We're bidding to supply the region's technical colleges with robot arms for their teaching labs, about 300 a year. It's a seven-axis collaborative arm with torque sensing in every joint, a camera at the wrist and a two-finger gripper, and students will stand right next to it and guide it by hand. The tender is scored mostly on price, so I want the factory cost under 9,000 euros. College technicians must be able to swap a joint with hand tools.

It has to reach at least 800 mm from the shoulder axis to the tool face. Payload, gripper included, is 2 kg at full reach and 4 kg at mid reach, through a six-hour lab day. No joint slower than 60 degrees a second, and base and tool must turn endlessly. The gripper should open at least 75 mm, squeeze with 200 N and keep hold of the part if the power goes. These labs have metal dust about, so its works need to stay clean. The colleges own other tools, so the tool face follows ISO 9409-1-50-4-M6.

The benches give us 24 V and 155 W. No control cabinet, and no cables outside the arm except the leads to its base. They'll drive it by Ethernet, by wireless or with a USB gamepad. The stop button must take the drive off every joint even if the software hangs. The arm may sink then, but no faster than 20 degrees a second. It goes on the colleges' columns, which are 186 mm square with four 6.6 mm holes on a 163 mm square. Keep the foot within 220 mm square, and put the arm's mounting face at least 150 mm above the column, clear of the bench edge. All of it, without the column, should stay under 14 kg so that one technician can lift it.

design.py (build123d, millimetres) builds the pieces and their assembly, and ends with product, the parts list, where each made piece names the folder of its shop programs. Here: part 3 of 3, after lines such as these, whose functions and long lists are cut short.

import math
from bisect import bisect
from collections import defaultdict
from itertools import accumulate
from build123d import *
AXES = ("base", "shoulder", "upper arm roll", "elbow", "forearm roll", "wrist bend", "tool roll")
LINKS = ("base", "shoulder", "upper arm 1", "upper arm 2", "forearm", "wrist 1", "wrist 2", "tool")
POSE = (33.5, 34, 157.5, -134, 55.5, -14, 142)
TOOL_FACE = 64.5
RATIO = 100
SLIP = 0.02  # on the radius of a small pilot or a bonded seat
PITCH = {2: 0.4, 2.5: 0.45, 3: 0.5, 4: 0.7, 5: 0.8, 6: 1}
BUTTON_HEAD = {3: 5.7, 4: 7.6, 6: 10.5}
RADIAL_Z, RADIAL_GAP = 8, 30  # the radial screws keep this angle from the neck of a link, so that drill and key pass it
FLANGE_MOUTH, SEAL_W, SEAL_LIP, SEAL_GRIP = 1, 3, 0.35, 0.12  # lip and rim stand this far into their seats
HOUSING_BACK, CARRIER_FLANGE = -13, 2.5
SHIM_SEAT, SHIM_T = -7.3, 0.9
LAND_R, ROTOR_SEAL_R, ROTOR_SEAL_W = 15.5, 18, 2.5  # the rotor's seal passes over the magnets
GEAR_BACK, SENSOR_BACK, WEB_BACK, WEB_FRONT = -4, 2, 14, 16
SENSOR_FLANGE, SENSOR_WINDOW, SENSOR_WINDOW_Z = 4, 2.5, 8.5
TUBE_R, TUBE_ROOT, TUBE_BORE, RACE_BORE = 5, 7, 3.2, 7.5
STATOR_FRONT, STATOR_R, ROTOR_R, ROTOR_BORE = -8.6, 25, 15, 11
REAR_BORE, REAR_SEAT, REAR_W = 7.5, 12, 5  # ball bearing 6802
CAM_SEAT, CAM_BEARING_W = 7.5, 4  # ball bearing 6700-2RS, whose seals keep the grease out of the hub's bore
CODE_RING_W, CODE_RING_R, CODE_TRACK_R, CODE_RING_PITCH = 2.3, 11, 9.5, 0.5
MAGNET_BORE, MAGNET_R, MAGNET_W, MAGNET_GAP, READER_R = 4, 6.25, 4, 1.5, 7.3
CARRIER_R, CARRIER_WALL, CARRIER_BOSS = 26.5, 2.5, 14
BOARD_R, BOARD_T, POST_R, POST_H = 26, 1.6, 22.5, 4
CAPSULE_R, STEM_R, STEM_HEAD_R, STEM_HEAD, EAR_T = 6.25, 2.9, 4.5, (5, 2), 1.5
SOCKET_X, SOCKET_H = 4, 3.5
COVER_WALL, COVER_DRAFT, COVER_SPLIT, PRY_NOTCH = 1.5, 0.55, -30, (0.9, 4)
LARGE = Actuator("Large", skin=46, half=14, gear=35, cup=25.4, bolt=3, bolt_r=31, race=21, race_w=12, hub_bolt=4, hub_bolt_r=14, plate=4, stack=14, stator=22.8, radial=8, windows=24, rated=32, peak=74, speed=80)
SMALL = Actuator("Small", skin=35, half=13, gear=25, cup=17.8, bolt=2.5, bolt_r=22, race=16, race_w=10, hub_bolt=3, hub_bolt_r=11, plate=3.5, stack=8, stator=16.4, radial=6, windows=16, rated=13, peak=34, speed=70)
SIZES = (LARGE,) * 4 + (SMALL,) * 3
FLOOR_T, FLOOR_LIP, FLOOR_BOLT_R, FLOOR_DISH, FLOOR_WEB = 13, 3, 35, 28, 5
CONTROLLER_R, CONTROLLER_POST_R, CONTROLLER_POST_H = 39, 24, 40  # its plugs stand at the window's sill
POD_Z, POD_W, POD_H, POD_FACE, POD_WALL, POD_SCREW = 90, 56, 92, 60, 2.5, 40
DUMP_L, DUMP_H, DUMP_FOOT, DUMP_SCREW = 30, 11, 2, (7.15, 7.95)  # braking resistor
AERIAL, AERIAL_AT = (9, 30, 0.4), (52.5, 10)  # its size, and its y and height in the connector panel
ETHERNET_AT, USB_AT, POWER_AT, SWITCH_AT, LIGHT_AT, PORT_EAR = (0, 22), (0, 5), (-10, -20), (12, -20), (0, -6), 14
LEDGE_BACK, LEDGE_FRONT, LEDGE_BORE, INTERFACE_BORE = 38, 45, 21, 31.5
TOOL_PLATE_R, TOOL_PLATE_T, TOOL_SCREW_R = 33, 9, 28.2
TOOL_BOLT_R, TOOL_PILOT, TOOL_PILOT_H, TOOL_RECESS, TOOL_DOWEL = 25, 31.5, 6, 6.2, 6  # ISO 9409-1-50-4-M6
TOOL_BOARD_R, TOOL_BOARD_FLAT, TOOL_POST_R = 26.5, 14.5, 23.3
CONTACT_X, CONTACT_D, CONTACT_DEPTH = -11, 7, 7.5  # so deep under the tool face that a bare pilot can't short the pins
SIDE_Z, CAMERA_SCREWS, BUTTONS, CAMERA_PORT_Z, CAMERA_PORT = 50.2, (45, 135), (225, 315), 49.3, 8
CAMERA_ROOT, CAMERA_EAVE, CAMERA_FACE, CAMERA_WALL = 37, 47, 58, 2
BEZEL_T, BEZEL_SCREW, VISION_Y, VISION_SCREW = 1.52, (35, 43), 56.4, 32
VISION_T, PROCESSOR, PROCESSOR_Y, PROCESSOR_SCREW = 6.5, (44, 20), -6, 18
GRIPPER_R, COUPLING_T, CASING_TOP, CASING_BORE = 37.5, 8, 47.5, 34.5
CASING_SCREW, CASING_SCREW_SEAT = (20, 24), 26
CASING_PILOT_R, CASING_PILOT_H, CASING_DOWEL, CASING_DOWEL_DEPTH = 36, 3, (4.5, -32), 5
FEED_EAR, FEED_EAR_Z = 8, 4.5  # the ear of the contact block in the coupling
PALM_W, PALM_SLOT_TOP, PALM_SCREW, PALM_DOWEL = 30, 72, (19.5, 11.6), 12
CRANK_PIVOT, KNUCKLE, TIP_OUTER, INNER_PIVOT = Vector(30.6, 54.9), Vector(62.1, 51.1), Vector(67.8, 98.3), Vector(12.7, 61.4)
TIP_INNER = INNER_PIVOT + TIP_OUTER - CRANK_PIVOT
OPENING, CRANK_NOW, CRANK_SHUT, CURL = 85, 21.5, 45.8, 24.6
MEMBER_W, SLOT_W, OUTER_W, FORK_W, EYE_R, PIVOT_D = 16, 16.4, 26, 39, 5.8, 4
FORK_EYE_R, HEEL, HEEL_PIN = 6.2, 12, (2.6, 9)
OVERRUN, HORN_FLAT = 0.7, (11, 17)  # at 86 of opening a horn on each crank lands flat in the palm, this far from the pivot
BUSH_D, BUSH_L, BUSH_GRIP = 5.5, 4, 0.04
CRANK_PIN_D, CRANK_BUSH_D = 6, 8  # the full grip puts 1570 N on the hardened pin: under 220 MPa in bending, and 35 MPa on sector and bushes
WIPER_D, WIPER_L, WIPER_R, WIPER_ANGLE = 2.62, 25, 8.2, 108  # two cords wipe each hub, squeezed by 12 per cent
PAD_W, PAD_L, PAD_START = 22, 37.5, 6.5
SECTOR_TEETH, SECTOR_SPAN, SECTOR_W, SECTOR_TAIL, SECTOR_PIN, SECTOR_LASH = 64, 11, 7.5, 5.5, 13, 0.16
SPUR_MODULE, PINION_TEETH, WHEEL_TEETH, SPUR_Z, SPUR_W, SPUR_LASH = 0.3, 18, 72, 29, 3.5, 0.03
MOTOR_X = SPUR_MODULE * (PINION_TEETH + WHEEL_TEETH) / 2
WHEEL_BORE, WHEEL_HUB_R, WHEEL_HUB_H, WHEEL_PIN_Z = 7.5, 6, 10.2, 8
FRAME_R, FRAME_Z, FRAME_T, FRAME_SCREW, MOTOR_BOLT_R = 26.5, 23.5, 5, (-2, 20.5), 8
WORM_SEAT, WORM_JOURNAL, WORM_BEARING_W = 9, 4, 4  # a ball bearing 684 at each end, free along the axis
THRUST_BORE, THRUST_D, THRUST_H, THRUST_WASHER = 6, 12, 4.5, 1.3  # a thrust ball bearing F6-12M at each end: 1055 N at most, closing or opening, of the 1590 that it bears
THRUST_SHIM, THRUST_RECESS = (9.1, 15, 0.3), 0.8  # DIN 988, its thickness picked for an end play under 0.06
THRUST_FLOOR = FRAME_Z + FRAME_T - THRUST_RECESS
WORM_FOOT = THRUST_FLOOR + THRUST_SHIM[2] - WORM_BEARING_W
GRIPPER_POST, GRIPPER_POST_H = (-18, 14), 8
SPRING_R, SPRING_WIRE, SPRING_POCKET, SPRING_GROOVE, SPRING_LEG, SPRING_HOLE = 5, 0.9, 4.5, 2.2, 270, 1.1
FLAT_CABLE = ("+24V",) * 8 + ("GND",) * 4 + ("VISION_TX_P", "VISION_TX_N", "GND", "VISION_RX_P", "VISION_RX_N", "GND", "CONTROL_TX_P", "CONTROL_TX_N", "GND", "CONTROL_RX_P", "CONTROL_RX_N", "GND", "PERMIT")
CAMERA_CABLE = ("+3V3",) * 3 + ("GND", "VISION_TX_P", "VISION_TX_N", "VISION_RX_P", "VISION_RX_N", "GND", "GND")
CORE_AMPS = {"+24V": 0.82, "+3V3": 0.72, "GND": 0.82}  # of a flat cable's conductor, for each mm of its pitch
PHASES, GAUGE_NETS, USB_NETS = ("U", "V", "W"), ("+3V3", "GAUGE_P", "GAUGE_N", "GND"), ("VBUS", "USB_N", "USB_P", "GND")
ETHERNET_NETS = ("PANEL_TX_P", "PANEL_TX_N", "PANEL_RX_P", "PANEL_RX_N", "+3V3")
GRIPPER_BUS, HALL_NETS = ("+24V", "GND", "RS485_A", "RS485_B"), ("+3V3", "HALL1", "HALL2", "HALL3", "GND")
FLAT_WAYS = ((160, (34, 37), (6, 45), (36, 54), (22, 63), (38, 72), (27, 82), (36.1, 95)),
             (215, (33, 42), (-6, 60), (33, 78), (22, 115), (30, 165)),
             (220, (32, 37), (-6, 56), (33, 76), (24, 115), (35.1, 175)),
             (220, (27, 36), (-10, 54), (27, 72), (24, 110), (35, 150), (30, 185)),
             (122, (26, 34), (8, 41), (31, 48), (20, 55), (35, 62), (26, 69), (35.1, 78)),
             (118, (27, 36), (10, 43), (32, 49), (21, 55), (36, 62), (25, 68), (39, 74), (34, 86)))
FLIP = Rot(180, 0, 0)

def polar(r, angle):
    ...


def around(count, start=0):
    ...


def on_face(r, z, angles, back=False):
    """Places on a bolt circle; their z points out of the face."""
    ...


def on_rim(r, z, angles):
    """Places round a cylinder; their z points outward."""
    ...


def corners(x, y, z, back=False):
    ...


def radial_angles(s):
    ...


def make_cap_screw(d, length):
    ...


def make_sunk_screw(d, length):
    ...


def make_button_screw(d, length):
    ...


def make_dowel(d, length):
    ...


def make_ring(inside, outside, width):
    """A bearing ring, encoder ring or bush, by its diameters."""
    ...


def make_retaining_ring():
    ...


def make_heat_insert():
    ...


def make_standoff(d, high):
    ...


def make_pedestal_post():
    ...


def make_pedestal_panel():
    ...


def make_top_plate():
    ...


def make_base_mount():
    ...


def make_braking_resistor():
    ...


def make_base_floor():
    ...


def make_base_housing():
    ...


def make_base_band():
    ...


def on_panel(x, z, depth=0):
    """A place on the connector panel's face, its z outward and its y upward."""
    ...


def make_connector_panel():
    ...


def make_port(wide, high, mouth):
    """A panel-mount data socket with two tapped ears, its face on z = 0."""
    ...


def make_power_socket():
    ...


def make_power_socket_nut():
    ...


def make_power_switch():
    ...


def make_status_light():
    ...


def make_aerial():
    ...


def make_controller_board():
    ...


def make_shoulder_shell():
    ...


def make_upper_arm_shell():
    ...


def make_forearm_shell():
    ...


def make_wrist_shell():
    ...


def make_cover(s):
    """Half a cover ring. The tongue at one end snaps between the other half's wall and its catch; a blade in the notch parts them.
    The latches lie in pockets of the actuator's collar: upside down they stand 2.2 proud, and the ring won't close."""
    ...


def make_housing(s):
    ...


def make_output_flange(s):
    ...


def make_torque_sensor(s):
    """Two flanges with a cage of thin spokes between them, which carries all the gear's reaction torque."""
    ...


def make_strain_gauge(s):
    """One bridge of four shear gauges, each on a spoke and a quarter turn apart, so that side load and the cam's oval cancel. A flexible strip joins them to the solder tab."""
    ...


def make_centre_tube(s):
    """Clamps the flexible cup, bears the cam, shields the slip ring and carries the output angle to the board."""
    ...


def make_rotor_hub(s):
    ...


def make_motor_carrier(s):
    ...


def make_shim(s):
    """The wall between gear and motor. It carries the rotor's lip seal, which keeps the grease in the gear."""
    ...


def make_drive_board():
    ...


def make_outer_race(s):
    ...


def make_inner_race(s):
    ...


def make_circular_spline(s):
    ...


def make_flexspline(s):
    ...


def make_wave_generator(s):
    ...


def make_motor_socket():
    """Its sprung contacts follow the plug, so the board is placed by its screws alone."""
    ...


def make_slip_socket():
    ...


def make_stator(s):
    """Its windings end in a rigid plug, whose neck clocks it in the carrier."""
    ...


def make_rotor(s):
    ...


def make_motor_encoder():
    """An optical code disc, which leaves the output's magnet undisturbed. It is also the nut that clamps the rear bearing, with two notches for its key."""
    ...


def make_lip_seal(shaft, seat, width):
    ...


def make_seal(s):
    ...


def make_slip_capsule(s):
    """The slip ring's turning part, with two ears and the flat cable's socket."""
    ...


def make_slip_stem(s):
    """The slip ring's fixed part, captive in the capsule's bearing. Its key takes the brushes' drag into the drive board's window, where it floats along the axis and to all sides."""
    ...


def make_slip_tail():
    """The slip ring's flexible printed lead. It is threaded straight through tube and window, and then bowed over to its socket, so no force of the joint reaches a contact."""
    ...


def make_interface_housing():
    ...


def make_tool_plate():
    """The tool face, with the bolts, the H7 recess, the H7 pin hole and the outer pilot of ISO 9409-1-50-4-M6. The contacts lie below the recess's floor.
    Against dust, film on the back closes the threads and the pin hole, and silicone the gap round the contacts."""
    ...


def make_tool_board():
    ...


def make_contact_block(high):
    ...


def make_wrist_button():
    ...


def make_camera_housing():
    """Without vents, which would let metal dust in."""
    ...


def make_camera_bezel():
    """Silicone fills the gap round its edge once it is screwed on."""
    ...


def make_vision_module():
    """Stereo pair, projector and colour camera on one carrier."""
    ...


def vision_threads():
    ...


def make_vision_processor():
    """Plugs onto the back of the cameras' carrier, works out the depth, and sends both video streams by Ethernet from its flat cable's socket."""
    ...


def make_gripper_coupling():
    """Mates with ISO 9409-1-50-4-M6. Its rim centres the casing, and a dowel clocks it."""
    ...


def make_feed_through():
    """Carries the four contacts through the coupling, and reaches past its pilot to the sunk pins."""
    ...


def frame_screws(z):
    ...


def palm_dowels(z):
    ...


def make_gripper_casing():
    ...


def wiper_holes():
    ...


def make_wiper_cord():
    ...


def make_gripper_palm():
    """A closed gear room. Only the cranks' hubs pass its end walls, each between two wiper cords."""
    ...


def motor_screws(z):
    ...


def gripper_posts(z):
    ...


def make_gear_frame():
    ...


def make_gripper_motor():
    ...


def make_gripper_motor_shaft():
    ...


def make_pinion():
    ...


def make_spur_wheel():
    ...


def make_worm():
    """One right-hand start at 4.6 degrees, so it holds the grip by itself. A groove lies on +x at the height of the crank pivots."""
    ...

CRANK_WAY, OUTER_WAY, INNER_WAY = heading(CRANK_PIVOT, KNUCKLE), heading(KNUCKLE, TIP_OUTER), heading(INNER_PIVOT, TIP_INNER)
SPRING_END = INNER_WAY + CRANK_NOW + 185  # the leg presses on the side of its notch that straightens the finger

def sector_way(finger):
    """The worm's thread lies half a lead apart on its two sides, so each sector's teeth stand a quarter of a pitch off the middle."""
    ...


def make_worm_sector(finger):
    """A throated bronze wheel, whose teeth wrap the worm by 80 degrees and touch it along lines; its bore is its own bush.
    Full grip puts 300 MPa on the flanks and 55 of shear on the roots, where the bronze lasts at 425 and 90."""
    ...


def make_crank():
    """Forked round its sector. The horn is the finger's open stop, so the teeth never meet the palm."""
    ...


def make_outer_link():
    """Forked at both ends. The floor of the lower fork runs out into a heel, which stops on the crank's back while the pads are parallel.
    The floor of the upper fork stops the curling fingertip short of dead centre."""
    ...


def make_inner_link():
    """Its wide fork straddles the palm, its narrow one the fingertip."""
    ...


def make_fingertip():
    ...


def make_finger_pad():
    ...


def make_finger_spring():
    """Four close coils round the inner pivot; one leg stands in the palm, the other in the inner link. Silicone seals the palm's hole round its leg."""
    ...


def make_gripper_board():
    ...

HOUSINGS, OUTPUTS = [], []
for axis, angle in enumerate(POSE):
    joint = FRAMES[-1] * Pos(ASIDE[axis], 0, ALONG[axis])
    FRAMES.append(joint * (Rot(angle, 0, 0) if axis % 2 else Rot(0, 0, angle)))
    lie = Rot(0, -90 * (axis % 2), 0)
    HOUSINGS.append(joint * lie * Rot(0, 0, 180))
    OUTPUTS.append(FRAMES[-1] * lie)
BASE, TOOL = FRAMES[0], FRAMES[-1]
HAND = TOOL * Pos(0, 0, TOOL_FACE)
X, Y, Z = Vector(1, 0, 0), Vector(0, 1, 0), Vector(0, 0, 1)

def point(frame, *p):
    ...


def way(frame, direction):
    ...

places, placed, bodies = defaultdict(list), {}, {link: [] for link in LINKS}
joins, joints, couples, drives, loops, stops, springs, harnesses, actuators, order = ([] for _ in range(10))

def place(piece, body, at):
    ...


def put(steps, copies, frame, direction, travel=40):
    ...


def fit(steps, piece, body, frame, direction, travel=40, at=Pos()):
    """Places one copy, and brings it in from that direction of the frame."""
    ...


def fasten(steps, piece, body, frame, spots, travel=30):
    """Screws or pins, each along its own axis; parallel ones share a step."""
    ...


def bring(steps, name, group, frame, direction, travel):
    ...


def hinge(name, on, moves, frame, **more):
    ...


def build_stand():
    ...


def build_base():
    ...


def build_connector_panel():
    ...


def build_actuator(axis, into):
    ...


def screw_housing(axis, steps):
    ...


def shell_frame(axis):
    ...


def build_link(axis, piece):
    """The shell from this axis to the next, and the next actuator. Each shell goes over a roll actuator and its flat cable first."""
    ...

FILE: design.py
def build_interface():
    fit(order, "Interface housing", "tool", TOOL, Z)
    fasten(order, "Countersunk screw M3x6", "tool", TOOL, on_rim(SMALL.head, RADIAL_Z, radial_angles(SMALL)), 10)
    steps, top = [], LEDGE_FRONT + BOARD_T
    board = fit(steps, "Tool board", "tool", TOOL, Z, at=Pos(0, 0, LEDGE_FRONT))
    joins.append([fit(steps, "Spring contact block", "tool", TOOL, Z, at=Pos(CONTACT_X, 0, top)), board, "solder"])
    bring(order, "tool board", steps, TOOL, Z, 25)
    fasten(order, "Cap screw M2x6", "tool", TOOL, on_face(TOOL_POST_R, top, around(3, 60)))
    joins.extend([bush, "Interface housing-1", "press"] for bush in fasten(order, "Cable bush", "tool", TOOL, on_rim(INTERFACE_BORE - 0.3, CAMERA_PORT_Z, [90]), 10))

    steps, under = [], CAMERA_FACE - BEZEL_T
    pair = lambda x, y, z: [Pos(side * x, y, z) for side in (1, -1)]
    housing = fit(steps, "Camera housing", "tool", TOOL, Y)
    for spots in (pair(*BEZEL_SCREW, under), [at * FLIP for at in on_rim(SMALL.skin, SIDE_Z, CAMERA_SCREWS)]):
        joins.extend([insert, housing, "press"] for insert in fasten(steps, "Heat-set insert M3x4", "tool", TOOL, spots, 10))  # knurled, and melted in
    bring(order, "camera housing", steps, TOOL, Y, 30)
    fasten(order, "Button screw M3x8", "tool", TOOL, [at * FLIP for at in on_rim(math.sqrt(INTERFACE_BORE ** 2 - BUTTON_HEAD[3] ** 2 / 4), SIDE_Z, CAMERA_SCREWS)], 10)
    # A long key reaches these two screws through the buttons' holes.
    joins.extend([button, "Interface housing-1", "glue"] for button in fasten(order, "Wrist button", "tool", TOOL, on_rim(SMALL.skin, SIDE_Z, BUTTONS), 12))
    steps = []
    fit(steps, "Camera bezel", "tool", TOOL, Z, at=Pos(0, 0, under))
    fit(steps, "Vision module", "tool", TOOL, -Z, at=Pos(0, VISION_Y, under))
    fasten(steps, "Cap screw M2x6", "tool", TOOL, pair(VISION_SCREW, VISION_Y, CAMERA_FACE))
    fit(steps, "Vision processor", "tool", TOOL, -Z, at=Pos(0, VISION_Y, under - VISION_T))
    fasten(steps, "Cap screw M2x6", "tool", TOOL, [at * FLIP for at in pair(PROCESSOR_SCREW, VISION_Y, under - VISION_T - BOARD_T)])
    bring(order, "camera", steps, TOOL, Z, 20)
    fasten(order, "Button screw M3x6", "tool", TOOL, pair(*BEZEL_SCREW, CAMERA_FACE))


def build_covers():
    for link, s, frame in zip(LINKS, SIZES, HOUSINGS):
        sides = [frame * Rot(0, 0, turn) for turn in around(2)]
        halves = [place(f"{s.name} cover ring half", link, side * Rot(0, 0, COVER_SPLIT)) for side in sides]
        order.extend({"put": [half], "path": [way(placed[half], Y * 20), way(side, Y * 35)]} for half, side in zip(halves, sides))
        joins.append([*reversed(halves), "snap"])


def finger_frames(turn):
    """Where the members of one finger stand; their z is the pivots' axis."""
    plane = HAND * Rot(0, 0, turn) * Rot(90, 0, 0)
    swung = lambda pivot, p: plane * Pos(pivot + (p - pivot).rotate(Axis.Z, CRANK_NOW))
    return {"crank": plane * Pos(CRANK_PIVOT), "knuckle": swung(CRANK_PIVOT, KNUCKLE), "outer": swung(CRANK_PIVOT, TIP_OUTER), "root": plane * Pos(INNER_PIVOT), "inner": swung(INNER_PIVOT, TIP_INNER)}


def bushed(steps, piece, body, frame, pivots, wide, bushes=("Pivot bush", "Pivot bush")):
    """A finger member with a bush in both ends of each bore that turns."""
    member = fit(steps, piece, body, frame, Z)
    joins.extend([fit(steps, bush, body, pivot * side, Z, 10, Pos(0, 0, wide / 2 - BUSH_L)), member, "press"] for pivot, bush in zip(pivots, bushes) for side in (Pos(), FLIP))
    return member

def build_gripper():
    fingers, deck = {"finger 1": finger_frames(0), "finger 2": finger_frames(180)}, FRAME_Z + FRAME_T
    pin = lambda steps, d, length, body, frame, owner: joins.append([fit(steps, f"Dowel {d}x{length}", body, frame, Z, 45, Pos(0, 0, -length / 2)), owner, "press"])
    steps = []
    coupling = fit(steps, "Gripper coupling", "tool", HAND, Z)
    joins.append([fit(steps, "Dowel 6x12", "tool", HAND, -Z, 15, Pos(*polar(TOOL_BOLT_R, 45), -5)), coupling, "press"])
    joins.append([fit(steps, "Dowel 3x8", "tool", HAND, Z, 15, Pos(*CASING_DOWEL, COUPLING_T - 4)), coupling, "press"])
    fit(steps, "Feed-through contact block", "tool", HAND, Z, 20, Pos(CONTACT_X, 0))
    fasten(steps, "Cap screw M2x6", "tool", HAND, [Pos(CONTACT_X + FEED_EAR, 0, FEED_EAR_Z + EAR_T)])
    bring(order, "coupling", steps, HAND, Z, 15)
    fasten(order, "Button screw M6x12", "tool", HAND, on_face(TOOL_BOLT_R, COUPLING_T - 4, around(4)))

    worm_turn = SECTOR_TEETH * (CRANK_NOW - CRANK_SHUT / 2) + 90
    worm_frame, hand, shaft = HAND * Rot(0, 0, worm_turn), [], []
    palm = fit(hand, "Gripper palm", "tool", HAND, Z)
    joins.extend([dowel, palm, "press"] for dowel in fasten(hand, "Dowel 3x8", "tool", HAND, [at * FLIP for at in palm_dowels(CASING_TOP + 4)], 10))
    joins.extend([cord, palm, "press"] for cord in fasten(hand, "Wiper cord", "tool", HAND, wiper_holes()))
    worm = fit(shaft, "Worm", "worm", worm_frame, Z)
    wheel = fit(shaft, "Spur wheel", "worm", worm_frame, -Z, 20, Pos(0, 0, SPUR_Z))
    pin(shaft, 2, 2 * WHEEL_HUB_R, "worm", worm_frame * on_rim(0, SPUR_Z + WHEEL_PIN_Z, [0])[0], wheel)
    joins.append([joins[-1][0], worm, "press"])
    for bearing, end in (("Worm bearing", HAND * Pos(0, 0, WORM_FOOT + WORM_BEARING_W) * FLIP), ("Worm top bearing", HAND * Pos(0, 0, PALM_SLOT_TOP))):
        put(shaft, [place("Thrust bearing shaft washer", "worm", end * Pos(0, 0, -THRUST_H)), place("Thrust bearing housing washer", "tool", end * Pos(0, 0, -THRUST_WASHER))], end, Z, 12)
        inner, _ = put(shaft, [place(f"{bearing} inner ring", "worm", end), place(f"{bearing} outer ring", "tool", end)], end, Z, 10)
        joins.append([inner, worm, "press"])  # the outer ring slides in its seat
    bring(hand, "worm shaft", shaft, HAND, -Z, 40)

    for name, at in fingers.items():
        crank, outer, tip, inner = (f"{name} {member}" for member in ("crank", "outer link", "tip", "inner link"))
        along, steps, fork_steps, tip_steps = at["crank"] * Rot(0, 0, CRANK_WAY + CRANK_NOW), [], [], []
        lever = bushed(steps, "Crank", crank, along, (at["crank"], at["knuckle"]), MEMBER_W, ("Crank bush", "Pivot bush"))
        sector = fit(steps, f"Worm sector {name[-1]}", crank, along, -X, 40, Rot(0, 0, sector_way(int(name[-1])) - CRANK_WAY))
        pin(steps, 3, 16, crank, along * Pos(SECTOR_PIN, 0), lever)
        joins.append([joins[-1][0], sector, "press"])
        link = fit(steps, "Outer link", outer, at["knuckle"] * Rot(0, 0, OUTER_WAY + CRANK_NOW), X, 20)
        pin(steps, PIVOT_D, OUTER_W, outer, at["knuckle"], link)
        for side in (Pos(), FLIP):
            pin(steps, 3, 4, outer, placed[link] * Pos(*HEEL_PIN) * side * Pos(0, 0, OUTER_W / 2 - 2), link)
        hand += [{"group": name, "steps": steps}, {"put": ["@" + name], "path": [way(at["crank"], move) for move in (X * 4, Y * -7.5, X * 45)]}]  # under the end wall, up, and into mesh
        pin(hand, CRANK_PIN_D, PALM_W, "tool", at["crank"], palm)
        spring = fit(hand, "Finger spring", "tool", at["root"], Z, 12, Pos(0, 0, PALM_W / 2 - SPRING_POCKET))
        fork = bushed(fork_steps, "Inner link", inner, at["root"] * Rot(0, 0, INNER_WAY + CRANK_NOW), [at["root"]], FORK_W)
        bring(hand, inner, fork_steps, placed[fork], X, 35)
        for side in (Pos(), FLIP):
            pin(hand, PIVOT_D, 12, "tool", at["root"] * side * Pos(0, 0, SLOT_W / 2 + 6), palm)
        finger = bushed(tip_steps, "Fingertip", tip, at["inner"], (at["inner"], at["outer"]), MEMBER_W)
        bring(hand, tip, tip_steps, at["inner"], Y, 25)
        pin(hand, PIVOT_D, OUTER_W, outer, at["outer"], link)
        pin(hand, PIVOT_D, OUTER_W, inner, at["inner"], fork)
        joins.append([fit(hand, "Finger pad", tip, at["inner"] * Pos(-EYE_R, PAD_START + PAD_L / 2) * Rot(0, -90, 0), Z, 10), finger, "glue"])

        hinge(name, "tool", crank, at["crank"], **({"range": [-CRANK_NOW - OVERRUN, CRANK_SHUT - CRANK_NOW]} if name == "finger 1" else {}))
        hinge(f"{name} curl", crank, outer, at["knuckle"] * FLIP, range=[0, CURL])  # at this opening; less when open and more when shut
        hinge(tip, outer, tip, at["outer"])
        hinge(inner, "tool", inner, at["root"])
        loops.append({"between": [tip, inner], "at": point(at["inner"]), "axis": way(at["inner"], Z)})
        stops.extend([{"joint": f"{name} curl", "at": 0, "between": [link, lever]}, {"joint": f"{name} curl", "at": CURL, "between": [finger, link]}])
        springs.append({"copy": spring, "from": ["tool", point(placed[spring], *polar(SPRING_R, SPRING_LEG), -2.2)], "to": [inner, point(placed[spring], *polar(SPRING_R, SPRING_END), SPRING_POCKET + 2.5)]})
    stops.append({"joint": "finger 1", "at": -CRANK_NOW - OVERRUN, "between": ["Crank-1", palm]})
    hinge("worm", "tool", "worm", HAND)
    hinge("gripper motor", "tool", "gripper motor", HAND * Pos(MOTOR_X, 0))

    steps = []
    fit(steps, "Gripper casing", "tool", HAND, Z)
    put(steps, [place("Wiper cord", "tool", at["crank"] * Pos(0, -WIPER_R, WIPER_L / 2)) for at in fingers.values()], HAND, Z, 10)
    bring(hand, "casing", steps, HAND, -Z, 40)
    fasten(hand, "Cap screw M3x20", "tool", HAND, corners(*PALM_SCREW, deck + 5, back=True), 50)
    steps, motor_frame = [], HAND * Pos(MOTOR_X, 0, FRAME_Z)
    spindle_frame = motor_frame * Rot(0, 0, (180 - worm_turn * WHEEL_TEETH) / PINION_TEETH)
    fit(steps, "Gear frame", "tool", HAND, Z)
    fit(steps, "Thrust shim", "tool", HAND, Z, 10, Pos(0, 0, THRUST_FLOOR))
    motor, spindle = put(steps, [place("Gripper motor", "tool", motor_frame), place("Gripper motor shaft", "gripper motor", spindle_frame)], HAND, -Z, 15)
    fasten(steps, "Countersunk screw M2.5x8", "tool", HAND, motor_screws(deck))
    pinion = fit(steps, "Pinion", "gripper motor", spindle_frame, Z, 10, Pos(0, 0, SPUR_Z - FRAME_Z))
    joins.append([pinion, spindle, "glue"])
    fasten(steps, "Standoff M2x8", "tool", HAND, gripper_posts(FRAME_Z))
    under = FRAME_Z - GRIPPER_POST_H
    board = fit(steps, "Gripper board", "tool", HAND, -Z, 15, Pos(0, 0, under) * FLIP)
    joins.append([fit(steps, "Contact pad block", "tool", HAND, -Z, 10, Pos(CONTACT_X, 0, under - BOARD_T) * FLIP), board, "solder"])
    fasten(steps, "Cap screw M2x6", "tool", HAND, gripper_posts(under - BOARD_T))
    bring(hand, "gripper drive", steps, HAND, -Z, 30)
    fasten(hand, "Cap screw M3x10", "tool", HAND, frame_screws(FRAME_Z))
    bring(order, "gripper", hand, HAND, Z, 20)
    fasten(order, "Cap screw M4x25", "tool", HAND, corners(*CASING_SCREW, CASING_SCREW_SEAT), 50)

    couples.append({"follows": "worm", "drive": "finger 1", "ratio": SECTOR_TEETH, "between": [worm, "Worm sector 1-1"]})
    couples.append({"follows": "finger 2", "drive": "worm", "ratio": 1 / SECTOR_TEETH, "between": ["Worm sector 2-1", worm]})
    couples.append({"follows": "gripper motor", "drive": "worm", "ratio": -WHEEL_TEETH / PINION_TEETH, "between": [pinion, wheel]})
    # 0.06 and 0.25 N m at the motor, times 4 x 64 at 43 per cent, for both cranks: 235 N on each pad at the peak, which the worm then holds without current.
    # Worm and spur gears run in mineral lithium grease for bronze, NLGI 2, with a friction of 0.09 to 0.16: the worm locks from 0.075, and the motor's 0.33 N m gives the full grip up to 0.16.
    drives.append({"joint": "finger 1", "by": [motor, spindle], "rated": 6.6, "peak": 27, "speed": 80, "brake": False})


build_stand()
build_base()
build_connector_panel()
build_actuator(0, order)
screw_housing(0, order)
for axis, piece in enumerate(("Shoulder shell", "Upper arm shell", "Upper arm shell", "Forearm shell", "Wrist shell", "Wrist shell")):
    build_link(axis, piece)
build_interface()
fit(order, "Tool plate", "tool", TOOL, Z, 15)
fasten(order, "Cap screw M2.5x20", "tool", TOOL, on_face(TOOL_SCREW_R, TOOL_FACE - 5.5, around(8, 22.5)))
build_covers()
build_gripper()


# ================================================================ Wiring
# +24V, 6.5 A at most, from the external supply, whose lead holds the stop button that cuts all drives: power socket, switch, and on the controller board a 7 A fuse
#   and a breaker that opens at 7.5 A within 20 ms. Then 8 A of conductors (eight of each flat cable, four rings of each slip ring), joint by joint, to the tool board,
#   and by a slow 3 A fuse to the gripper's contacts. Above 31.5 V the controller's chopper puts the braking energy into the resistor on the base's floor, 83 W at most.
# Stop button: its second break contact lies between pins 4 and 2 of the power socket, and passes PERMIT, 24 V and 8 mA, along the last conductor of each flat cable and a ring of each slip ring.
#   Without PERMIT each drive board takes the supply from its gate drivers and then shorts the windings, within 20 ms, whatever the rail and the processors do.
# +3V3, 1.5 A: a step-down converter on each board. +12V, 10 mA: gate drivers, on each drive board. +5V, 0.5 A: a step-down converter and a self-resetting fuse for the gamepad's USB socket.
# Joint motors, 5 A and 10 A peak: the six-transistor bridge of their drive board, which plugs onto the stator. There are no brakes and no fans:
#   without supply three more transistors, held on by a capacitor, short the windings, and the arm sinks at 15 degrees a second at most.
# Encoders: a magnetic and an optical reader under each drive board; the first tells the motor's turn, and the second's index then gives the exact angle.
# Torque sensors: the drive board's amplifier with its zero trim, by four leads.
# Cameras: the vision processor, and with the wrist buttons the tool board.
# Gripper motor, 1 A and 4 to 5.5 A for the 0.2 s of a squeeze, by AWG20 leads and a 6 A plug: the 8 A driver of the gripper board. Its Hall sensors have a plug of their own.
def harness(name, after, ends, runs, **more):
    harnesses.append({"name": name, "after": after, "ends": ends, "runs": runs, **more})


def end_on(copy, by, frame, at, out, row, **more):
    return {"on": copy, "by": by, "at": point(frame, *at), "out": way(frame, out), "row": way(frame, row), **more}


def leads(nets, size, colours, amps):
    return [[net, f"unit.{n}", f"board.{n}", f"{size} {colour}", amps] for n, (net, colour) in enumerate(zip(nets, colours.split()), 1)]


def flat_cable(name, after, start, end, length, points, nets=FLAT_CABLE, pitch=1.0):
    """Pin 1 of both sockets lies on the same side, so the cable is only folded, never twisted."""
    cable = {"kind": f"FFC {len(nets)}-way {pitch} pitch", "from": "a", "to": "b", "cores": [[net, str(n), str(n), "white", CORE_AMPS.get(net, 0.02) * pitch] for n, net in enumerate(nets, 1)]}
    harness(name, after, {"a": start, "b": end}, [{"via": ["a", length, *points, "b"], "dressed": True}], cables=[cable])


def wire_base():
    board, plug = "Controller board-1", lambda ref: {"board": "Controller board-1", "ref": ref}
    behind = lambda copy, by, at, depth, row=X, **more: end_on(copy, by, BASE * on_panel(*at, depth), (0, 0, 0), -Z, row, **more)
    cups = {str(n): point(BASE * on_panel(*POWER_AT, 14), *polar(3, a)) for n, a in enumerate(around(4, 135), 1)}
    ends = {"inlet": behind("Power socket-1", "solder", POWER_AT, 14, pins=cups), "switch": behind("Power switch-1", "solder", SWITCH_AT, 17.1, Y, pitch=7), "board": plug("J2")}
    harness("Power", "@connector panel", ends, [["inlet", 35, "fork"], ["switch", 40, "fork"], ["fork", 55, "board"]], holds={"fork": {"at": point(BASE, -4, 20, 88), "along": way(BASE, -Y)}},
            wires=[["SUPPLY", "inlet.1", "switch.1", "AWG18 silicone red", 6.5], ["SWITCHED", "switch.2", "board.1", "AWG18 silicone red", 6.5], ["GND", "inlet.3", "board.2", "AWG18 silicone black", 6.5],
                   ["STOP_FEED", "inlet.4", "board.3", "AWG22 silicone yellow", 0.02], ["PERMIT", "inlet.2", "board.4", "AWG22 silicone white", 0.02]])
    for name, copy, at, depth, ref, length, nets, colours in (
            ("Ethernet", "Ethernet socket-1", (0, ETHERNET_AT[1] - 5), POD_WALL + 20, "J3", 105, ETHERNET_NETS, "orange white green grey red"),
            ("USB", "USB socket-1", USB_AT, POD_WALL + 20, "J4", 85, USB_NETS, "red white green black"),
            ("Status light", "Status light-1", LIGHT_AT, POD_WALL + 5, "J5", 75, ("LIGHT", "GND"), "green black")):
        harness(f"{name} leads", "@connector panel", {"unit": behind(copy, "lead", at, depth, pitch=1.5), "board": plug(ref)}, [{"via": ["unit", length, "board"], "cover": "twisted"}], wires=leads(nets, "AWG28", colours, 0.1))
    tags = {name: end_on("Braking resistor-1", "solder", BASE, (side * DUMP_L / 2, 0, FLOOR_WEB + DUMP_H / 2), X * side, Y) for name, side in (("feed", -1), ("return", 1))}
    harness("Braking resistor leads", "Braking resistor-1", tags | {"board": plug("J6")}, [["feed", 45, "fork"], ["return", 45, "fork"], ["fork", 40, "board"]], holds={"fork": {"at": point(BASE, -4, 22, 19), "along": way(BASE, Y)}},
            wires=[["+24V", "feed.1", "board.1", "AWG22 silicone red", 2.6], ["DUMP", "return.1", "board.2", "AWG22 silicone blue", 2.6]])
    aerial = end_on("WLAN aerial-1", "lead", placed["WLAN aerial-1"], (0, 0, AERIAL[2]), (X + Z).normalized(), Y)
    harness("Aerial lead", "@connector panel", {"a": aerial, "b": plug("J7") | {"exit": way(BASE, Y)}}, [["a", 110, "b"]], cables=[{"kind": "coax", "d": 1.13, "from": "a", "to": "b"}])
    folds = ((-12, 49), (-34, 60), (-3, 73), (-34, 87), (-3, 101), (-30, 114))
    flat_cable("Flat cable 1", board, plug("J1"), {"board": actuators[0]["board"], "ref": "J1"}, 170, [point(BASE, x, 0, z) for x, z in folds])  # contacts on opposite sides


def wire_joint(axis):
    s, n, here, own = SIZES[axis], axis + 1, HOUSINGS[axis], actuators[axis]
    gauge = end_on(own["gauge"], "solder", here, (s.gear - 1.1, 0, SENSOR_BACK + SENSOR_FLANGE + 2), -Z, Y, pitch=0.7)  # soldered on before the sensor goes in
    past_gear = [point(here, x, 0, z) for x, z in ((s.gear - 1.1, 1), (s.gear + 3, SHIM_SEAT), (s.gear + 3, HOUSING_BACK - 4), (CARRIER_R + 3, s.back + 3))]
    harness(f"Gauge leads {n}", f"@drive board {n}", {"unit": gauge, "board": {"board": own["board"], "ref": "J4", "fitted_in_place": True}}, [["unit", s.gear + 20, *past_gear, "board"]], wires=leads(GAUGE_NETS, "AWG32 PTFE", "red green white black", 0.01))
    socket = end_on(own["capsule"], f"FFC {len(FLAT_CABLE)}", OUTPUTS[axis], (SOCKET_X, 0, s.front + SOCKET_H - 1), X, Y, pitch=1, amps=1)  # the same socket as on the boards
    if n == len(AXES):
        flat_cable(f"Flat cable {n + 1}", "@wrist 2", socket, {"board": "Tool board-1", "ref": "J1", "after": "@tool board"}, 26, [point(TOOL, TOOL_BOARD_FLAT + 1.3, 0, z) for z in (LEDGE_BACK, LEDGE_FRONT)])
        return
    (length, *through), board = FLAT_WAYS[axis], {"board": actuators[n]["board"], "ref": "J1"}
    neck = [point(shell_frame(axis), x, 0, z) for x, z in through]
    if axis % 2:
        flat_cable(f"Flat cable {n + 1}", f"@drive board {n + 1}", board, socket, length, neck)
    else:
        flat_cable(f"Flat cable {n + 1}", own["capsule"], socket, board, length, neck)


def wire_hand():
    for n, at in enumerate(on_rim(SMALL.skin - 6, SIDE_Z, BUTTONS), 1):
        button = end_on(f"Wrist button-{n}", "lead", TOOL * at, (0, 0, 0), -Z, Y, pitch=1)
        harness(f"Button leads {n}", button["on"], {"unit": button, "board": {"board": "Tool board-1", "ref": f"J{3 + n}"}}, [["unit", 8 + 8 * n, "board"]], wires=leads((f"BUTTON{n}", "GND"), "AWG32 PTFE", "white black", 0.01))
    camera = end_on("Vision processor-1", "FFC 10", placed["Vision processor-1"], (0, PROCESSOR_Y - PROCESSOR[1] / 2 + 4, 1), -Y, -X)
    flat_cable("Camera cable", "Vision processor-1", camera, {"board": "Tool board-1", "ref": "J3", "after": "@camera"}, 26, [point(TOOL, 0, SMALL.skin, CAMERA_PORT_Z)], CAMERA_CABLE, 0.5)  # silicone shuts the bush round it before the tool plate goes on
    for name, angle, pitch, ref, length, wires in (("motor", 105, 1.6, "J2", 30, leads(PHASES[::-1], "AWG20 PTFE", "blue yellow red", 5.5)),
                                                   ("Hall", 255, 0.8, "J3", 30, leads(HALL_NETS, "AWG30 PTFE", "orange green white grey black", 0.02))):
        side = HAND * Pos(MOTOR_X, 0) * on_rim(20, FRAME_Z - 7, [angle])[0]
        harness(f"Gripper {name} leads", "Gripper board-1", {"unit": end_on("Gripper motor-1", "lead", side, (0, 0, 0), Z, Y, pitch=pitch), "board": {"board": "Gripper board-1", "ref": ref}}, [["unit", length, "board"]], wires=wires)


wire_base()
for axis in range(len(AXES)):
    wire_joint(axis)
wire_hand()


OVER_PICK, PICK = (7, 43, 157, -98, 22, -43, 100), (2, 61, 166, -98, 30, -25, 100)
OVER_PLACE, PLACE = (53, 48, 194, -86, -14, -48, 170), (55, 64, 189, -85, -16, -32, 170)
GRIP = 32


def reach(angles, crank, seconds):
    return {"move": {name: to - now for name, to, now in zip(AXES, angles, POSE)} | {"finger 1": crank - CRANK_NOW, "finger 1 curl": 0, "finger 2 curl": 0}, "seconds": seconds}


show = [reach(OVER_PICK, 0, 1), reach(PICK, 0, 0.6), reach(PICK, GRIP, 0.6), reach(OVER_PICK, GRIP, 0.6), reach(OVER_PLACE, GRIP, 1.4),
        reach(PLACE, GRIP, 0.6), reach(PLACE, 0, 0.6), reach(OVER_PLACE, 0, 0.6), reach(POSE, CRANK_NOW, 1.4)]


# ================================================================ Pieces
def made(name, material, finish, **more):
    return {name: {"folder": name.lower().replace(" ", "_"), "material": material, "finish": finish, **more}}


def bought(name, what, material, finish, grams, **more):
    return {name: {"bought": what, "material": material, "finish": finish, "grams": grams, **more}}


def threads(spots, d, depth, male=False, pitch=None):
    return [{"male": male, "d": d, "pitch": pitch or PITCH[d], "from": point(at), "to": point(at, 0, 0, -depth)} for at in spots]


ALLOY, STRONG_ALLOY, SHEET_ALLOY, CAST_ALLOY = "aluminium 6061-T6", "aluminium 7075-T6", "aluminium 5052-H32", "aluminium A356"
GEAR_STEEL, CASE_STEEL, HUB_STEEL = "alloy steel 42CrMo4", "case-hardening steel 16MnCr5", "stainless steel 303"  # the hub runs round the output's magnet, so it isn't magnetic
BRONZE = "phosphor bronze"
WHITE, BLACK = "#e9e9e6 paint", "#17181a anodised"


def actuator_pieces(s, gear_size, gear_torques, gear_grams, bearing_grams, motor_torque, motor_grams):
    own = lambda piece: f"{s.name} {piece}"
    # Gear set, crossed roller bearing, motor, slip ring and seals are their suppliers' specials for this actuator, with its lengths, bores, bolt circles and plugs.
    gear = f"strain wave gear set, size {gear_size}, {RATIO}:1, high-torque cup, {gear_torques[0]} N m on average, {gear_torques[1]} at the peak"
    bearing = f"crossed roller bearing {2 * RACE_BORE:g} x {2 * s.gear} x {s.race_w} with mounting holes"
    motor = f"frameless brushless motor {2 * STATOR_R} x {s.stack}, 24 V, {motor_torque} N m"
    slip_ring = f"capsule slip ring 12.5 x {s.front - s.board:.0f}, eight 2 A circuits, one for signals and two 100 Mbit/s Ethernet channels"
    # Each hole of the inner race is tapped from one face, and reamed from the other.
    tappings = threads(on_face(s.hub_bolt_r, s.race_top, around(6)), s.hub_bolt, 7.5) + threads(on_face(s.hub_bolt_r, WEB_FRONT, around(6, 30), back=True), s.hub_bolt, s.race_top - WEB_FRONT - s.flange_dowel / 2 - 0.2)
    return (made(own("housing"), STRONG_ALLOY, "aluminium") | made(own("output flange"), STRONG_ALLOY, "aluminium") | made(own("torque sensor"), STRONG_ALLOY, "aluminium")
            | made(own("centre tube"), STRONG_ALLOY, "aluminium") | made(own("motor carrier"), ALLOY, "aluminium") | made(own("rotor hub"), HUB_STEEL, "stainless steel")
            | made(own("shim"), STRONG_ALLOY, "aluminium") | made(own("cover ring half"), "ABS", "#e9e9e6 plastic")
            | bought(own("circular spline"), gear, "steel", "steel", gear_grams[0]) | bought(own("flexspline"), gear, "steel", "steel", gear_grams[1]) | bought(own("wave generator"), gear, "steel", "steel", gear_grams[2])
            | bought(own("outer race"), bearing, "steel", "steel", bearing_grams[0])
            | bought(own("inner race"), bearing, "steel", "steel", bearing_grams[1], threads=tappings)
            | bought(own("motor stator"), motor, "steel", "copper", motor_grams[0]) | bought(own("motor rotor"), motor, "steel", "blackened steel", motor_grams[1])
            | bought(own("slip ring stem"), slip_ring, "plastic", "brass", 7) | bought(own("slip ring capsule"), slip_ring, "plastic", "black plastic", 8)
            | bought(own("slip ring lead"), slip_ring, "plastic", "#c77f2e plastic", 0.1, flexible=True)
            | bought(own("strain gauge"), "four foil shear gauges on a flexible strip, full bridge, 1 kohm", "plastic", "#c77f2e plastic", 0.1, flexible=True)
            | bought(own("lip seal"), f"lip seal {2 * s.nose:g} x {2 * s.gear + 9} x {SEAL_W}", "rubber NBR", "black rubber", round(s.gear / 20, 1)))


def standard_pieces():
    standards = {"Cap screw": "ISO4762", "Countersunk screw": "ISO10642", "Button screw": "ISO7380", "Dowel": "ISO2338", "Heat-set insert": "INSERT"}
    return {name: {"bought": f"{standards[kind]} {size}"} for name in places for kind, _, size in [name.rpartition(" ")] if kind in standards}


def copies(name, piece):
    return [at * piece for at in places[name]]


if __name__ == "__main__":
    assembly = Compound(children=[
        *copies("Top plate", make_top_plate()),  # Top plate
        *copies("Pedestal post", make_pedestal_post()),  # Pedestal post
        *copies("Pedestal panel", make_pedestal_panel()),  # Pedestal panel
        *copies("Base floor", make_base_floor()),  # Base floor
        *copies("Braking resistor", make_braking_resistor()),  # Braking resistor
        *copies("Standoff M3x40", make_standoff(3, CONTROLLER_POST_H)),  # Standoff M3x40
        *copies("Controller board", make_controller_board()),  # Controller board
        *copies("Base housing", make_base_housing()),  # Base housing
        *copies("Base band", make_base_band()),  # Base band
        *copies("Base mount", make_base_mount()),  # Base mount
        *copies("Large housing", make_housing(LARGE)),  # Large housing
        *copies("Large torque sensor", make_torque_sensor(LARGE)),  # Large torque sensor
        *copies("Large strain gauge", make_strain_gauge(LARGE)),  # Large strain gauge
        *copies("Large outer race", make_outer_race(LARGE)),  # Large outer race
        *copies("Large inner race", make_inner_race(LARGE)),  # Large inner race
        *copies("Large flexspline", make_flexspline(LARGE)),  # Large flexspline
        *copies("Large centre tube", make_centre_tube(LARGE)),  # Large centre tube
        *copies("Large circular spline", make_circular_spline(LARGE)),  # Large circular spline
        *copies("Cam bearing inner ring", make_ring(2 * TUBE_R, 11.6, CAM_BEARING_W)),  # Cam bearing inner ring
        *copies("Cam bearing outer ring", make_ring(11.8, 2 * CAM_SEAT, CAM_BEARING_W)),  # Cam bearing outer ring
        *copies("Large rotor hub", make_rotor_hub(LARGE)),  # Large rotor hub
        *copies("Large motor rotor", make_rotor(LARGE)),  # Large motor rotor
        *copies("Large wave generator", make_wave_generator(LARGE)),  # Large wave generator
        *copies("Large shim", make_shim(LARGE)),  # Large shim
        *copies("Rotor lip seal", make_lip_seal(LAND_R, ROTOR_SEAL_R, ROTOR_SEAL_W)),  # Rotor lip seal
        *copies("Large motor carrier", make_motor_carrier(LARGE)),  # Large motor carrier
        *copies("Large motor stator", make_stator(LARGE)),  # Large motor stator
        *copies("Rear bearing inner ring", make_ring(2 * REAR_BORE, 17.9, REAR_W)),  # Rear bearing inner ring
        *copies("Rear bearing outer ring", make_ring(18.1, 2 * REAR_SEAT, REAR_W)),  # Rear bearing outer ring
        *copies("Retaining ring", make_retaining_ring()),  # Retaining ring
        *copies("Motor encoder ring", make_motor_encoder()),  # Motor encoder ring
        *copies("Output encoder ring", make_ring(2 * MAGNET_BORE, 2 * MAGNET_R, MAGNET_W)),  # Output encoder ring
        *copies("Large output flange", make_output_flange(LARGE)),  # Large output flange
        *copies("Large lip seal", make_seal(LARGE)),  # Large lip seal
        *copies("Large slip ring stem", make_slip_stem(LARGE)),  # Large slip ring stem
        *copies("Large slip ring capsule", make_slip_capsule(LARGE)),  # Large slip ring capsule
        *copies("Large slip ring lead", make_slip_tail()),  # Large slip ring lead
        *copies("Drive board", make_drive_board()),  # Drive board
        *copies("Slip ring socket", make_slip_socket()),  # Slip ring socket
        *copies("Motor socket", make_motor_socket()),  # Motor socket
        *copies("Connector panel", make_connector_panel()),  # Connector panel
        *copies("Ethernet socket", make_port(19, 17, (11.8, 9))),  # Ethernet socket
        *copies("USB socket", make_port(18, 10, (12.5, 5.1))),  # USB socket
        *copies("Power socket", make_power_socket()),  # Power socket
        *copies("Power socket nut", make_power_socket_nut()),  # Power socket nut
        *copies("Power switch", make_power_switch()),  # Power switch
        *copies("Status light", make_status_light()),  # Status light
        *copies("WLAN aerial", make_aerial()),  # WLAN aerial
        *copies("Shoulder shell", make_shoulder_shell()),  # Shoulder shell
        *copies("Upper arm shell", make_upper_arm_shell()),  # Upper arm shell
        *copies("Forearm shell", make_forearm_shell()),  # Forearm shell
        *copies("Small housing", make_housing(SMALL)),  # Small housing
        *copies("Small torque sensor", make_torque_sensor(SMALL)),  # Small torque sensor
        *copies("Small strain gauge", make_strain_gauge(SMALL)),  # Small strain gauge
        *copies("Small outer race", make_outer_race(SMALL)),  # Small outer race
        *copies("Small inner race", make_inner_race(SMALL)),  # Small inner race
        *copies("Small flexspline", make_flexspline(SMALL)),  # Small flexspline
        *copies("Small centre tube", make_centre_tube(SMALL)),  # Small centre tube
        *copies("Small circular spline", make_circular_spline(SMALL)),  # Small circular spline
        *copies("Small rotor hub", make_rotor_hub(SMALL)),  # Small rotor hub
        *copies("Small motor rotor", make_rotor(SMALL)),  # Small motor rotor
        *copies("Small wave generator", make_wave_generator(SMALL)),  # Small wave generator
        *copies("Small shim", make_shim(SMALL)),  # Small shim
        *copies("Small motor carrier", make_motor_carrier(SMALL)),  # Small motor carrier
        *copies("Small motor stator", make_stator(SMALL)),  # Small motor stator
        *copies("Small output flange", make_output_flange(SMALL)),  # Small output flange
        *copies("Small lip seal", make_seal(SMALL)),  # Small lip seal
        *copies("Small slip ring stem", make_slip_stem(SMALL)),  # Small slip ring stem
        *copies("Small slip ring capsule", make_slip_capsule(SMALL)),  # Small slip ring capsule
        *copies("Small slip ring lead", make_slip_tail()),  # Small slip ring lead
        *copies("Wrist shell", make_wrist_shell()),  # Wrist shell
        *copies("Interface housing", make_interface_housing()),  # Interface housing
        *copies("Tool board", make_tool_board()),  # Tool board
        *copies("Spring contact block", make_contact_block(TOOL_FACE - CONTACT_DEPTH - LEDGE_FRONT - BOARD_T)),  # Spring contact block
        *copies("Wrist button", make_wrist_button()),  # Wrist button
        *copies("Cable bush", make_ring(CAMERA_PORT - 1, CAMERA_PORT + 2 * SLIP, SMALL.skin - INTERFACE_BORE)),  # Cable bush
        *copies("Camera housing", make_camera_housing()),  # Camera housing
        *copies("Heat-set insert M3x4", make_heat_insert()),  # Heat-set insert M3x4
        *copies("Camera bezel", make_camera_bezel()),  # Camera bezel
        *copies("Vision module", make_vision_module()),  # Vision module
        *copies("Vision processor", make_vision_processor()),  # Vision processor
        *copies("Tool plate", make_tool_plate()),  # Tool plate
        *copies("Large cover ring half", make_cover(LARGE)),  # Large cover ring half
        *copies("Small cover ring half", make_cover(SMALL)),  # Small cover ring half
        *copies("Gripper coupling", make_gripper_coupling()),  # Gripper coupling
        *copies("Feed-through contact block", make_feed_through()),  # Feed-through contact block
        *copies("Gripper palm", make_gripper_palm()),  # Gripper palm
        *copies("Worm", make_worm()),  # Worm
        *copies("Spur wheel", make_spur_wheel()),  # Spur wheel
        *copies("Worm bearing inner ring", make_ring(WORM_JOURNAL, 5.6, WORM_BEARING_W)),  # Worm bearing inner ring
        *copies("Worm bearing outer ring", make_ring(5.8, WORM_SEAT, WORM_BEARING_W)),  # Worm bearing outer ring
        *copies("Worm top bearing inner ring", make_ring(WORM_JOURNAL, 5.6, WORM_BEARING_W)),  # Worm top bearing inner ring
        *copies("Worm top bearing outer ring", make_ring(5.8, WORM_SEAT, WORM_BEARING_W)),  # Worm top bearing outer ring
        *copies("Thrust bearing shaft washer", make_ring(THRUST_BORE, THRUST_D - 0.2, THRUST_H - THRUST_WASHER - 0.05)),  # Thrust bearing shaft washer
        *copies("Thrust bearing housing washer", make_ring(THRUST_BORE + 0.2, THRUST_D, THRUST_WASHER)),  # Thrust bearing housing washer
        *copies("Thrust shim", make_ring(*THRUST_SHIM)),  # Thrust shim
        *copies("Wiper cord", make_wiper_cord()),  # Wiper cord
        *copies("Crank", make_crank()),  # Crank
        *copies("Crank bush", make_ring(CRANK_PIN_D + 2 * SLIP, CRANK_BUSH_D + BUSH_GRIP, BUSH_L)),  # Crank bush
        *copies("Pivot bush", make_ring(PIVOT_D + 2 * SLIP, BUSH_D + BUSH_GRIP, BUSH_L)),  # Pivot bush

        *copies("Worm sector 1", make_worm_sector(1)),  # Worm sector 1
        *copies("Outer link", make_outer_link()),  # Outer link
        *copies("Finger spring", make_finger_spring()),  # Finger spring
        *copies("Inner link", make_inner_link()),  # Inner link
        *copies("Fingertip", make_fingertip()),  # Fingertip
        *copies("Finger pad", make_finger_pad()),  # Finger pad
        *copies("Worm sector 2", make_worm_sector(2)),  # Worm sector 2
        *copies("Gripper casing", make_gripper_casing()),  # Gripper casing
        *copies("Gear frame", make_gear_frame()),  # Gear frame
        *copies("Gripper motor", make_gripper_motor()),  # Gripper motor
        *copies("Gripper motor shaft", make_gripper_motor_shaft()),  # Gripper motor shaft
        *copies("Pinion", make_pinion()),  # Pinion
        *copies("Standoff M2x8", make_standoff(2, GRIPPER_POST_H)),  # Standoff M2x8
        *copies("Gripper board", make_gripper_board()),  # Gripper board
        *copies("Contact pad block", make_contact_block(FRAME_Z - GRIPPER_POST_H - BOARD_T - COUPLING_T)),  # Contact pad block
        *copies("Button screw M3x6", make_button_screw(3, 6)),  # Button screw M3x6
        *copies("Button screw M3x8", make_button_screw(3, 8)),  # Button screw M3x8
        *copies("Button screw M4x10", make_button_screw(4, 10)),  # Button screw M4x10
        *copies("Button screw M6x12", make_button_screw(6, 12)),  # Button screw M6x12
        *copies("Cap screw M2.5x10", make_cap_screw(2.5, 10)),  # Cap screw M2.5x10
        *copies("Cap screw M2.5x12", make_cap_screw(2.5, 12)),  # Cap screw M2.5x12
        *copies("Cap screw M2x6", make_cap_screw(2, 6)),  # Cap screw M2x6
        *copies("Cap screw M2x8", make_cap_screw(2, 8)),  # Cap screw M2x8
        *copies("Cap screw M3x10", make_cap_screw(3, 10)),  # Cap screw M3x10
        *copies("Cap screw M3x12", make_cap_screw(3, 12)),  # Cap screw M3x12
        *copies("Cap screw M2.5x20", make_cap_screw(2.5, 20)),  # Cap screw M2.5x20
        *copies("Cap screw M3x20", make_cap_screw(3, 20)),  # Cap screw M3x20
        *copies("Cap screw M3x8", make_cap_screw(3, 8)),  # Cap screw M3x8
        *copies("Cap screw M4x12", make_cap_screw(4, 12)),  # Cap screw M4x12
        *copies("Cap screw M4x25", make_cap_screw(4, 25)),  # Cap screw M4x25
        *copies("Cap screw M6x16", make_cap_screw(6, 16)),  # Cap screw M6x16
        *copies("Cap screw M6x20", make_cap_screw(6, 20)),  # Cap screw M6x20
        *copies("Countersunk screw M2.5x8", make_sunk_screw(2.5, 8)),  # Countersunk screw M2.5x8
        *copies("Countersunk screw M3x10", make_sunk_screw(3, 10)),  # Countersunk screw M3x10
        *copies("Countersunk screw M3x6", make_sunk_screw(3, 6)),  # Countersunk screw M3x6
        *copies("Countersunk screw M4x10", make_sunk_screw(4, 10)),  # Countersunk screw M4x10
        *copies("Countersunk screw M6x16", make_sunk_screw(6, 16)),  # Countersunk screw M6x16
        *copies("Dowel 2x12", make_dowel(2, 12)),  # Dowel 2x12
        *copies("Dowel 3x16", make_dowel(3, 16)),  # Dowel 3x16
        *copies("Dowel 3x4", make_dowel(3, 4)),  # Dowel 3x4
        *copies("Dowel 3x6", make_dowel(3, 6)),  # Dowel 3x6
        *copies("Dowel 3x8", make_dowel(3, 8)),  # Dowel 3x8
        *copies("Dowel 4x8", make_dowel(4, 8)),  # Dowel 4x8
        *copies("Dowel 4x10", make_dowel(4, 10)),  # Dowel 4x10
        *copies("Dowel 4x12", make_dowel(4, 12)),  # Dowel 4x12
        *copies("Dowel 4x26", make_dowel(4, 26)),  # Dowel 4x26
        *copies("Dowel 6x12", make_dowel(6, 12)),  # Dowel 6x12
        *copies("Dowel 6x30", make_dowel(6, 30)),  # Dowel 6x30
    ])

    product = {
        "name": "Seven-axis collaborative arm with two-finger gripper",
        "yearly": 300,
        "pieces": {
            **made("Pedestal post", ALLOY, "aluminium"),
            **made("Pedestal panel", SHEET_ALLOY, "grey paint"),
            **made("Top plate", ALLOY, "#2b2d2e paint"),
            **made("Base mount", ALLOY, BLACK),
            **made("Base floor", ALLOY, "aluminium"),
            **made("Base housing", ALLOY, WHITE),
            **made("Base band", ALLOY, "#14246e paint"),
            **made("Connector panel", "PA12", WHITE),
            **made("Controller board", "FR4", "green plastic"),
            **made("Drive board", "FR4", "green plastic"),
            **made("Shoulder shell", CAST_ALLOY, WHITE),
            **made("Upper arm shell", CAST_ALLOY, WHITE),
            **made("Forearm shell", CAST_ALLOY, WHITE),
            **made("Wrist shell", CAST_ALLOY, WHITE),
            **actuator_pieces(LARGE, 20, (49, 82), (78, 26, 60), (185, 100), 0.54, (105, 30)),
            **actuator_pieces(SMALL, 14, (14, 36), (40, 14, 26), (72, 45), 0.3, (68, 19)),
            **made("Interface housing", ALLOY, WHITE),
            **made("Tool plate", ALLOY, "aluminium"),
            **made("Tool board", "FR4", "green plastic"),
            **made("Camera housing", "PA12", WHITE),
            **made("Camera bezel", SHEET_ALLOY, BLACK),
            **made("Gripper coupling", ALLOY, BLACK),
            **made("Gripper casing", ALLOY, BLACK),
            **made("Gripper palm", ALLOY, BLACK),
            **made("Gear frame", ALLOY, "aluminium"),
            **made("Gripper board", "FR4", "green plastic"),
            **made("Pinion", GEAR_STEEL, "steel"),
            **made("Spur wheel", CASE_STEEL, "steel"),
            **made("Worm", GEAR_STEEL, "steel"),
            **made("Worm sector 1", BRONZE, "blackened bronze"),
            **made("Worm sector 2", BRONZE, "blackened bronze"),
            **made("Crank", STRONG_ALLOY, BLACK),
            **made("Outer link", STRONG_ALLOY, BLACK),
            **made("Inner link", STRONG_ALLOY, BLACK),
            **made("Fingertip", STRONG_ALLOY, BLACK),
            **made("Finger pad", "silicone", "black rubber"),
            **bought("Cam bearing inner ring", "sealed ball bearing 6700-2RS", "steel", "steel", 0.6),
            **bought("Cam bearing outer ring", "sealed ball bearing 6700-2RS", "steel", "steel", 1.3),
            "Rear bearing inner ring": {"bought": "BEARING 6802"},
            "Rear bearing outer ring": {"bought": "BEARING 6802"},
            "Worm bearing inner ring": {"bought": "BEARING 684"},
            "Worm bearing outer ring": {"bought": "BEARING 684"},
            "Worm top bearing inner ring": {"bought": "BEARING 684"},
            "Worm top bearing outer ring": {"bought": "BEARING 684"},
            **bought("Thrust bearing shaft washer", "thrust ball bearing F6-12M", "steel", "steel", 1.4),
            **bought("Thrust bearing housing washer", "thrust ball bearing F6-12M", "steel", "steel", 0.8),
            **bought("Thrust shim", "shim washer DIN 988, 9 x 15 x 0.3", "steel", "steel", 0.26),
            **bought("Wiper cord", f"round rubber cord {WIPER_D} x {WIPER_L}, NBR 50 Shore A", "rubber NBR", "black rubber", 0.16),
            **bought("Crank bush", "wrapped plain bush 6 x 8 x 4, PTFE on bronze", "bronze", "bronze", 0.6),
            **bought("Pivot bush", "wrapped plain bush 4 x 5.5 x 4, PTFE on bronze", "bronze", "bronze", 0.3),
            **bought("Retaining ring", "light single-turn retaining ring for a bore of 24", "spring steel", "steel", 0.4, flexible=True),
            **bought("Rotor lip seal", f"lip seal {2 * LAND_R:g} x {2 * ROTOR_SEAL_R} x {ROTOR_SEAL_W}, without spring", "rubber NBR", "black rubber", 0.6),
            **bought("Slip ring socket", "locking board socket for a flexible lead, ten signal and two 10 A contacts", "plastic", "black plastic", 0.05),
            **bought("Motor socket", "keyed three-way board socket with floating contacts, 10 A each", "plastic", "black plastic", 0.4),
            **bought("Motor encoder ring", "reflective optical code ring, 750 lines and index, threaded M15x0.5", "aluminium", "aluminium", 1, threads=threads([Pos(0, 0, CODE_RING_W)], 2 * REAR_BORE, CODE_RING_W, pitch=CODE_RING_PITCH)),
            **bought("Output encoder ring", "two-pole ring magnet 8 x 12.5 x 4, sintered NdFeB N42SH, magnetised across", "steel", "blackened steel", 2.2),
            **bought("Braking resistor", "aluminium-housed resistor 12 ohm 15 W, 375 J in 5 s", "aluminium", "#c9a23a anodised", 7),
            **bought("WLAN aerial", "self-adhesive 2.4 GHz aerial with U.FL lead", "plastic", "black plastic", 0.3),
            **bought("Ethernet socket", "panel-mount RJ45 socket with transformer and leads", "plastic", "black plastic", 9, threads=threads(on_face(PORT_EAR, 0, (0, 180)), 3, 6)),
            **bought("USB socket", "panel-mount USB-A socket with leads", "plastic", "black plastic", 7, threads=threads(on_face(PORT_EAR, 0, (0, 180)), 3, 6)),
            **bought("Power socket", "M12 power panel socket, T-coded, 24 V 12 A", "brass", "steel", 18, threads=threads([Pos()], 16, 9, True, 1.5)),
            **bought("Power socket nut", "lock nut M16x1.5", "brass", "steel", 3, threads=threads([Pos(0, 0, 3)], 16, 3, False, 1.5)),
            "Power switch": {"bought": "SWITCH rocker"},
            "Status light": {"bought": "LED 5", "finish": "green plastic"},
            **bought("Standoff M3x40", "hexagon spacer M3 x 40, male and female", "brass", "brass", 7, threads=threads([Pos()], 3, 4.5, True) + threads([Pos(0, 0, CONTROLLER_POST_H)], 3, 6)),
            **bought("Standoff M2x8", "hexagon spacer M2 x 8, male and female", "brass", "brass", 0.9, threads=threads([Pos()], 2, 4.5, True) + threads([Pos(0, 0, GRIPPER_POST_H)], 2, 6)),
            **bought("Wrist button", "sealed push button 5 mm with leads", "plastic", "grey plastic", 1),
            **bought("Cable bush", "rubber cable bush 7 x 8 x 3.5", "rubber NBR", "black rubber", 0.05),
            **bought("Vision module", "stereo depth and colour camera module, MIPI, 3.3 V 1.5 W", "aluminium", "black plastic", 14, threads=threads(vision_threads(), 2, VISION_T)),
            **bought("Vision processor", "video processor module, MIPI in, 100BASE-TX out, 3.3 V 2 W", "plastic", "green plastic", 5),
            **bought("Spring contact block", "four-way pogo pin connector, 3 A, pins 1 mm proud when free", "plastic", "black plastic", 0.9),
            **bought("Feed-through contact block", "four-way pogo feed-through connector, 3 A", "plastic", "black plastic", 1.4),
            **bought("Contact pad block", "four-way pogo target connector, 3 A", "plastic", "black plastic", 0.6),
            **bought("Gripper motor", "flat brushless motor 40 x 15 with Hall sensors, 24 V 20 W, 3800 rpm, 0.06 N m, 0.33 at the peak, 5 mm shaft with a 3 mm flatted end", "steel", "steel", 72, threads=threads(on_face(MOTOR_BOLT_R, 0, around(3)), 2.5, 4.5)),
            **bought("Gripper motor shaft", "flat brushless motor 40 x 15 with Hall sensors, 24 V 20 W, 3800 rpm, 0.06 N m, 0.33 at the peak, 5 mm shaft with a 3 mm flatted end", "steel", "steel", 2.5),
            **bought("Finger spring", "torsion spring 0.9 x 10.9, four coils, wound up 45 degrees with the fingers shut", "spring steel", "steel", 0.7),
            **standard_pieces(),
            **bought("Dowel 6x30", "dowel pin ISO 8734 A, 6 m6 x 30, hardened to 58 HRC and ground", "steel", "steel", 6.6),
        },
        "bodies": bodies,
        "joins": joins,
        "joints": joints,
        "couples": couples,
        "loops": loops,
        "stops": stops,
        "springs": springs,
        # Stretched out level with its payload, the shoulder holds 48 N m, which is 0.48 at its motor, and needs 66 to reach full speed in 0.3 s: lifting there is short-time duty.
        "drives": drives,
        # The rated 2 kg at full reach includes the gripper's 0.9 kg.
        "tools": [{"on": "Gripper palm-1", "at": point(HAND, 0, 0, 140), "payload_kg": 1.1}],
        "order": order,
        "harnesses": harnesses,
        "show": show,
        "stands": False,
        "mounted": [f"Pedestal post-{k}" for k in (1, 2, 3, 4)],
        # Arm 8200 and gripper 900; mount, plate and pedestal are an estimate of 2400.
        "spec": {"grams": 8200 + 900 + 2400, "volts": 24, "watts": 155, "mates": [["Tool plate-1", "PCD 50"]],
                 "loads": [{"on": "Gripper palm-1", "newtons": 31, "way": [0, 0, -1]}]},  # 4 kg at mid reach, less the gripper
    }
